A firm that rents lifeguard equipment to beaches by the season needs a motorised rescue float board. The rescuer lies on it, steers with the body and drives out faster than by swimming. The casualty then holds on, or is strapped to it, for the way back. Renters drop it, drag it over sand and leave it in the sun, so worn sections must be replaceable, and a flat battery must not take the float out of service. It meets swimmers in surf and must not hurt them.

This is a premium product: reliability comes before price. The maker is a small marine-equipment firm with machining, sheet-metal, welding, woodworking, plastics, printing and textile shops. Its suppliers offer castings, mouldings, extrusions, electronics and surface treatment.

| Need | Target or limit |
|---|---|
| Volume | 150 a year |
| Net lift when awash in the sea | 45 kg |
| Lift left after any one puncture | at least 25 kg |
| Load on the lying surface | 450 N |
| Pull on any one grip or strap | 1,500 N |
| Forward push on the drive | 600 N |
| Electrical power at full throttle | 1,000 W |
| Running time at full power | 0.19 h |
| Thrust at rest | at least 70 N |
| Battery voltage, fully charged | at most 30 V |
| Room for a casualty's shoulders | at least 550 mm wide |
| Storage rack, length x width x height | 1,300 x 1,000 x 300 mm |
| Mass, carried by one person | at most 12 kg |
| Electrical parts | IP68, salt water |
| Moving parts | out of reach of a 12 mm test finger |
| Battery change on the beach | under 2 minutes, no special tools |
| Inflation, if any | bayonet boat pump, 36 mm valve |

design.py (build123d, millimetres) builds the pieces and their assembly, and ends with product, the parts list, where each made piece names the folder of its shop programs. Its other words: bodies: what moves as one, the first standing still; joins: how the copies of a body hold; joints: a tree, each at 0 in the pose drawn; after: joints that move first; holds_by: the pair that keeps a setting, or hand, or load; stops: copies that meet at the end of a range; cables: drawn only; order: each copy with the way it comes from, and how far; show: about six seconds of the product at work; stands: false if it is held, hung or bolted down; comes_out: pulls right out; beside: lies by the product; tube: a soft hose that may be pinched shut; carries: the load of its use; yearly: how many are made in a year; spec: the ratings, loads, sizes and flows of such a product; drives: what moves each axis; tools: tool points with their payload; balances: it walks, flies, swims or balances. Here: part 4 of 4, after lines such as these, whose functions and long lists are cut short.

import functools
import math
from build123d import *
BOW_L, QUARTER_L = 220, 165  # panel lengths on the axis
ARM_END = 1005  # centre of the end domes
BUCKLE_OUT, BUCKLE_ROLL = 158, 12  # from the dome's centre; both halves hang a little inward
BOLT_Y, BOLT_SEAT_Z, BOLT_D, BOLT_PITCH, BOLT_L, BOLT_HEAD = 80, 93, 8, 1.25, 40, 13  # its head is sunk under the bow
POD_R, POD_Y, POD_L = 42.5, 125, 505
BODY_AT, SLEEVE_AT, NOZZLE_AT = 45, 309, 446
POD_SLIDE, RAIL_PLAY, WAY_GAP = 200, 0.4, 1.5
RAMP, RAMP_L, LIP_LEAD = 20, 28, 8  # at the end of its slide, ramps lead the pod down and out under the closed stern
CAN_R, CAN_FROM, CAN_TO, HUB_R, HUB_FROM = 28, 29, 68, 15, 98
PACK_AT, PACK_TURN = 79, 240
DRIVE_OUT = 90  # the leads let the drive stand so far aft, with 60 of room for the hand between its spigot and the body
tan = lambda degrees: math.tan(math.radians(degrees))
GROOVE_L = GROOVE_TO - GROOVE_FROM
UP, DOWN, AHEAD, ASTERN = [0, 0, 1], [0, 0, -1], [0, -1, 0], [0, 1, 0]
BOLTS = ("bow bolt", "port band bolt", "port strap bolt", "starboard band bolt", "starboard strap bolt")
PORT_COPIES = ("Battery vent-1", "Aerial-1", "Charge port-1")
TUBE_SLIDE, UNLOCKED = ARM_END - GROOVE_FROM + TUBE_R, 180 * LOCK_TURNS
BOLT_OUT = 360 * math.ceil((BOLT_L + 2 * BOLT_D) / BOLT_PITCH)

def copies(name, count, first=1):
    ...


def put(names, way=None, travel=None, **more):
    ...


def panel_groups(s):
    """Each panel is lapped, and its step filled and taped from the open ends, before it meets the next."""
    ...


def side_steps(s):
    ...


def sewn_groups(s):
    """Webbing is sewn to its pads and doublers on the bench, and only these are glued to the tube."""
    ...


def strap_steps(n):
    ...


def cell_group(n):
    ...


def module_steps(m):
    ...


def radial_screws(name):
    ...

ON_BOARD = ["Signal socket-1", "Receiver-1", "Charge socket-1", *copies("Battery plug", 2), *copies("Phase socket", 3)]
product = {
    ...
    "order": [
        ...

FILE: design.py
        *[{"group": f"saddle {k + 1}", "steps": [put(name), put(f"Saddle insert-{k + 1}", DOWN, 25)]}
          for k, name in enumerate(["Bow saddle-1", *copies("Side saddle", 4)])],
        {"group": "handle", "steps": [put("Handle doubler-1"), put(copies("Handle pad", 2), UP, 20), put("Bow handle-1", UP, 20)]}, *sewn_groups(0),
        *sewn_groups(1),
        *panel_groups(0), *panel_groups(1),
        {"group": "tube", "steps": [put("Bow panel-1"), put("Bow lap tape-1", in_place="threaded"), put("@saddle 1", path=[[0, -10, 20], [BOW_L, 0, 0]]),
                                    put("Baffle-1", [-1, 0, 0], 100), *side_steps(0), *side_steps(1),
                                    put("@band 1", in_place="wound"), put("@band 2", in_place="wound"), put("Rubbing strip-1", in_place="threaded"),
                                    put("@handle", UP, 25), *strap_steps(1), *strap_steps(2)]},
        put("@tube", AHEAD, ARM_END + BUCKLE_OUT), put(copies("Bow bolt", 5), DOWN, BOLT_L + 25),
        {"group": "rotor", "steps": [put("Shaft-1"), put("Rotor-1", ASTERN, 150), put(["Bearing inner ring-1", "Bearing outer ring-1"], AHEAD, 15),
                                     put(["Bearing inner ring-2", "Bearing outer ring-2"], ASTERN, 85)]},
        {"group": "shield", "steps": [put("End shield-1"), put(copies("Lead bush", 3), ASTERN, 15)]},
        {"group": "controller", "steps": [put("Controller-1"), put(ON_BOARD, AHEAD, 20), put("Aerial socket-1", AHEAD, 10)]},
        {"group": "drive", "steps": [
            put("Motor housing-1"), put(["Stator stack-1", "Stator winding-1"], AHEAD, 105), put("Wave washer-1", AHEAD, 115),
            put("@rotor", AHEAD, 185),
            put("@shield", AHEAD, 30), put(copies("Shield screw", 3), AHEAD, 25), put("Shaft seal-1", ASTERN, 50), put("Seal shim-1", ASTERN, 45),
            put("Shaft seal-2", ASTERN, 40),
            put(["Thermal pad-1", *copies("Board spacer", 3)], AHEAD, 20), put("@controller", AHEAD, 20), put(copies("Board screw", 3), AHEAD, 20),
            # The leads reach out of the body's mouth, and are plugged in while the drive stands DRIVE_OUT aft of its place
            put(["Signal plug-1", "Aerial plug-1", "Charge plug-1", *copies("Battery socket", 2)], AHEAD, 20),
            put(copies("O-ring", 2), AHEAD, 20), put("Drive pin-1", UP, 25), put("Impeller-1", ASTERN, 30), put("Impeller washer-1", ASTERN, 15),
            put("Impeller screw-1", ASTERN, 20)]},
        # To clear weed, sleeve and nozzle come off as one by the four screws in the motor housing.
        {"group": "nozzle", "steps": [put("Nozzle-1"), put("Outlet grille-1", AHEAD, 75), put("Vane ring-1", AHEAD, 75),
                                      put("Vane screw-1", UP, 15)]},
        {"group": "nose", "steps": [put("Nose-1"), put("Nose button-1", AHEAD, 25), put("Signal socket-2", ASTERN, 15), put("Signal plug-2", ASTERN, 15),
                                    put(copies("Nose ring", 2), ASTERN, 30)]},
        *[cell_group(n + 1) for n in range(12)], *[{"group": f"module {m + 1}", "steps": module_steps(m)} for m in (0, 1)],
        # The modules are stacked on the bench, with the leads in the notches and the cord through the eyes. They are pushed out, never pulled.
        {"group": "battery", "steps": [put("@module 1"), put("@module 2", ASTERN, 20)]},
        {"group": "pod", "steps": [
            put("Body-1"), put("@battery", ASTERN, SLEEVE_AT - PACK_AT + 10), put(copies("Port ring", 3), UP, 10), put(list(PORT_COPIES), UP, 20),
            put("Charge cap-1", UP, 10), put("Pod rail-1", UP, 20), put(copies("Rail screw", 4), UP, 25), put("Battery spacer-1", ASTERN, 80),
            put("@drive", ASTERN, DRIVE_OUT), *radial_screws("Joint screw"), put("Inlet sleeve-1", ASTERN, 170), *radial_screws("Sleeve screw"),
            put("@nozzle", ASTERN, 45), *radial_screws("Nozzle screw"), put("Battery cover-1", AHEAD, 45), put("Battery cushion-1", AHEAD, 50),
            put("@nose", AHEAD, 45)]},
        put("@pod", path=[[0, POD_SLIDE, 0], [0, RAMP_L, -RAMP_L * tan(RAMP) - 0.5], [0, 0, -50]]),
        {"group": "lock", "steps": [put("Lock pin-1"), put("Lock ring-1", UP, 10)]}, put("@lock", UP, 35), put("Hand remote-1", [-1, 0, 0], 50),
    ],
    "show": [
        {"move": {"impeller": 2880}, "seconds": 2, "steady": True},
        {"move": {"lock pin": UNLOCKED, **dict.fromkeys(BOLTS, BOLT_OUT)}, "seconds": 0.5},
        {"move": {"pod slide": 0.75 * POD_SLIDE, "tube slide": 0.6 * GROOVE_L}, "seconds": 1},
        {"move": {"pod slide": 0, "tube slide": 0}, "seconds": 1},
        {"move": {"lock pin": 0, **dict.fromkeys(BOLTS, 0)}, "seconds": 0.5},
        {"move": {"impeller": 5040}, "seconds": 1.5, "steady": True},
    ],
    "carries": [{"on": ["Deck skin-1"], "newtons": 450}],  # a rescuer and a casualty, for the most part afloat
    "spec": {
        "grams": 10000,
        "size": [1170, 860, 270], "volts": 21.6, "watts": 1000, "ip": 68,
        "run_hours": 0.19,  # 194 Wh at full power; half an hour at the 390 W of cruising
        "loads": [
            {"on": "Bow handle-1", "newtons": 1500, "way": UP}, {"on": "Shoulder strap-1", "newtons": 1500, "way": UP},
            {"on": "Bow band-1", "newtons": 1500, "way": UP}, {"on": "End strap-1", "newtons": 1500, "way": ASTERN},
            {"on": "Body-1", "newtons": 600, "way": AHEAD}, {"joint": "impeller", "newton_metres": 1.7}, {"in": "Port arm panel-1", "bar": 0.25},
        ],
        "flows": [{"of": "sea water", "bar": 0.8, "in": [0, POD_Y + SLEEVE_AT + CAN_TO, POD_R - CAN_R - 6], "out": [0, POD_Y + POD_L - 1, POD_R],
                   "bore": 4}],
    },
}
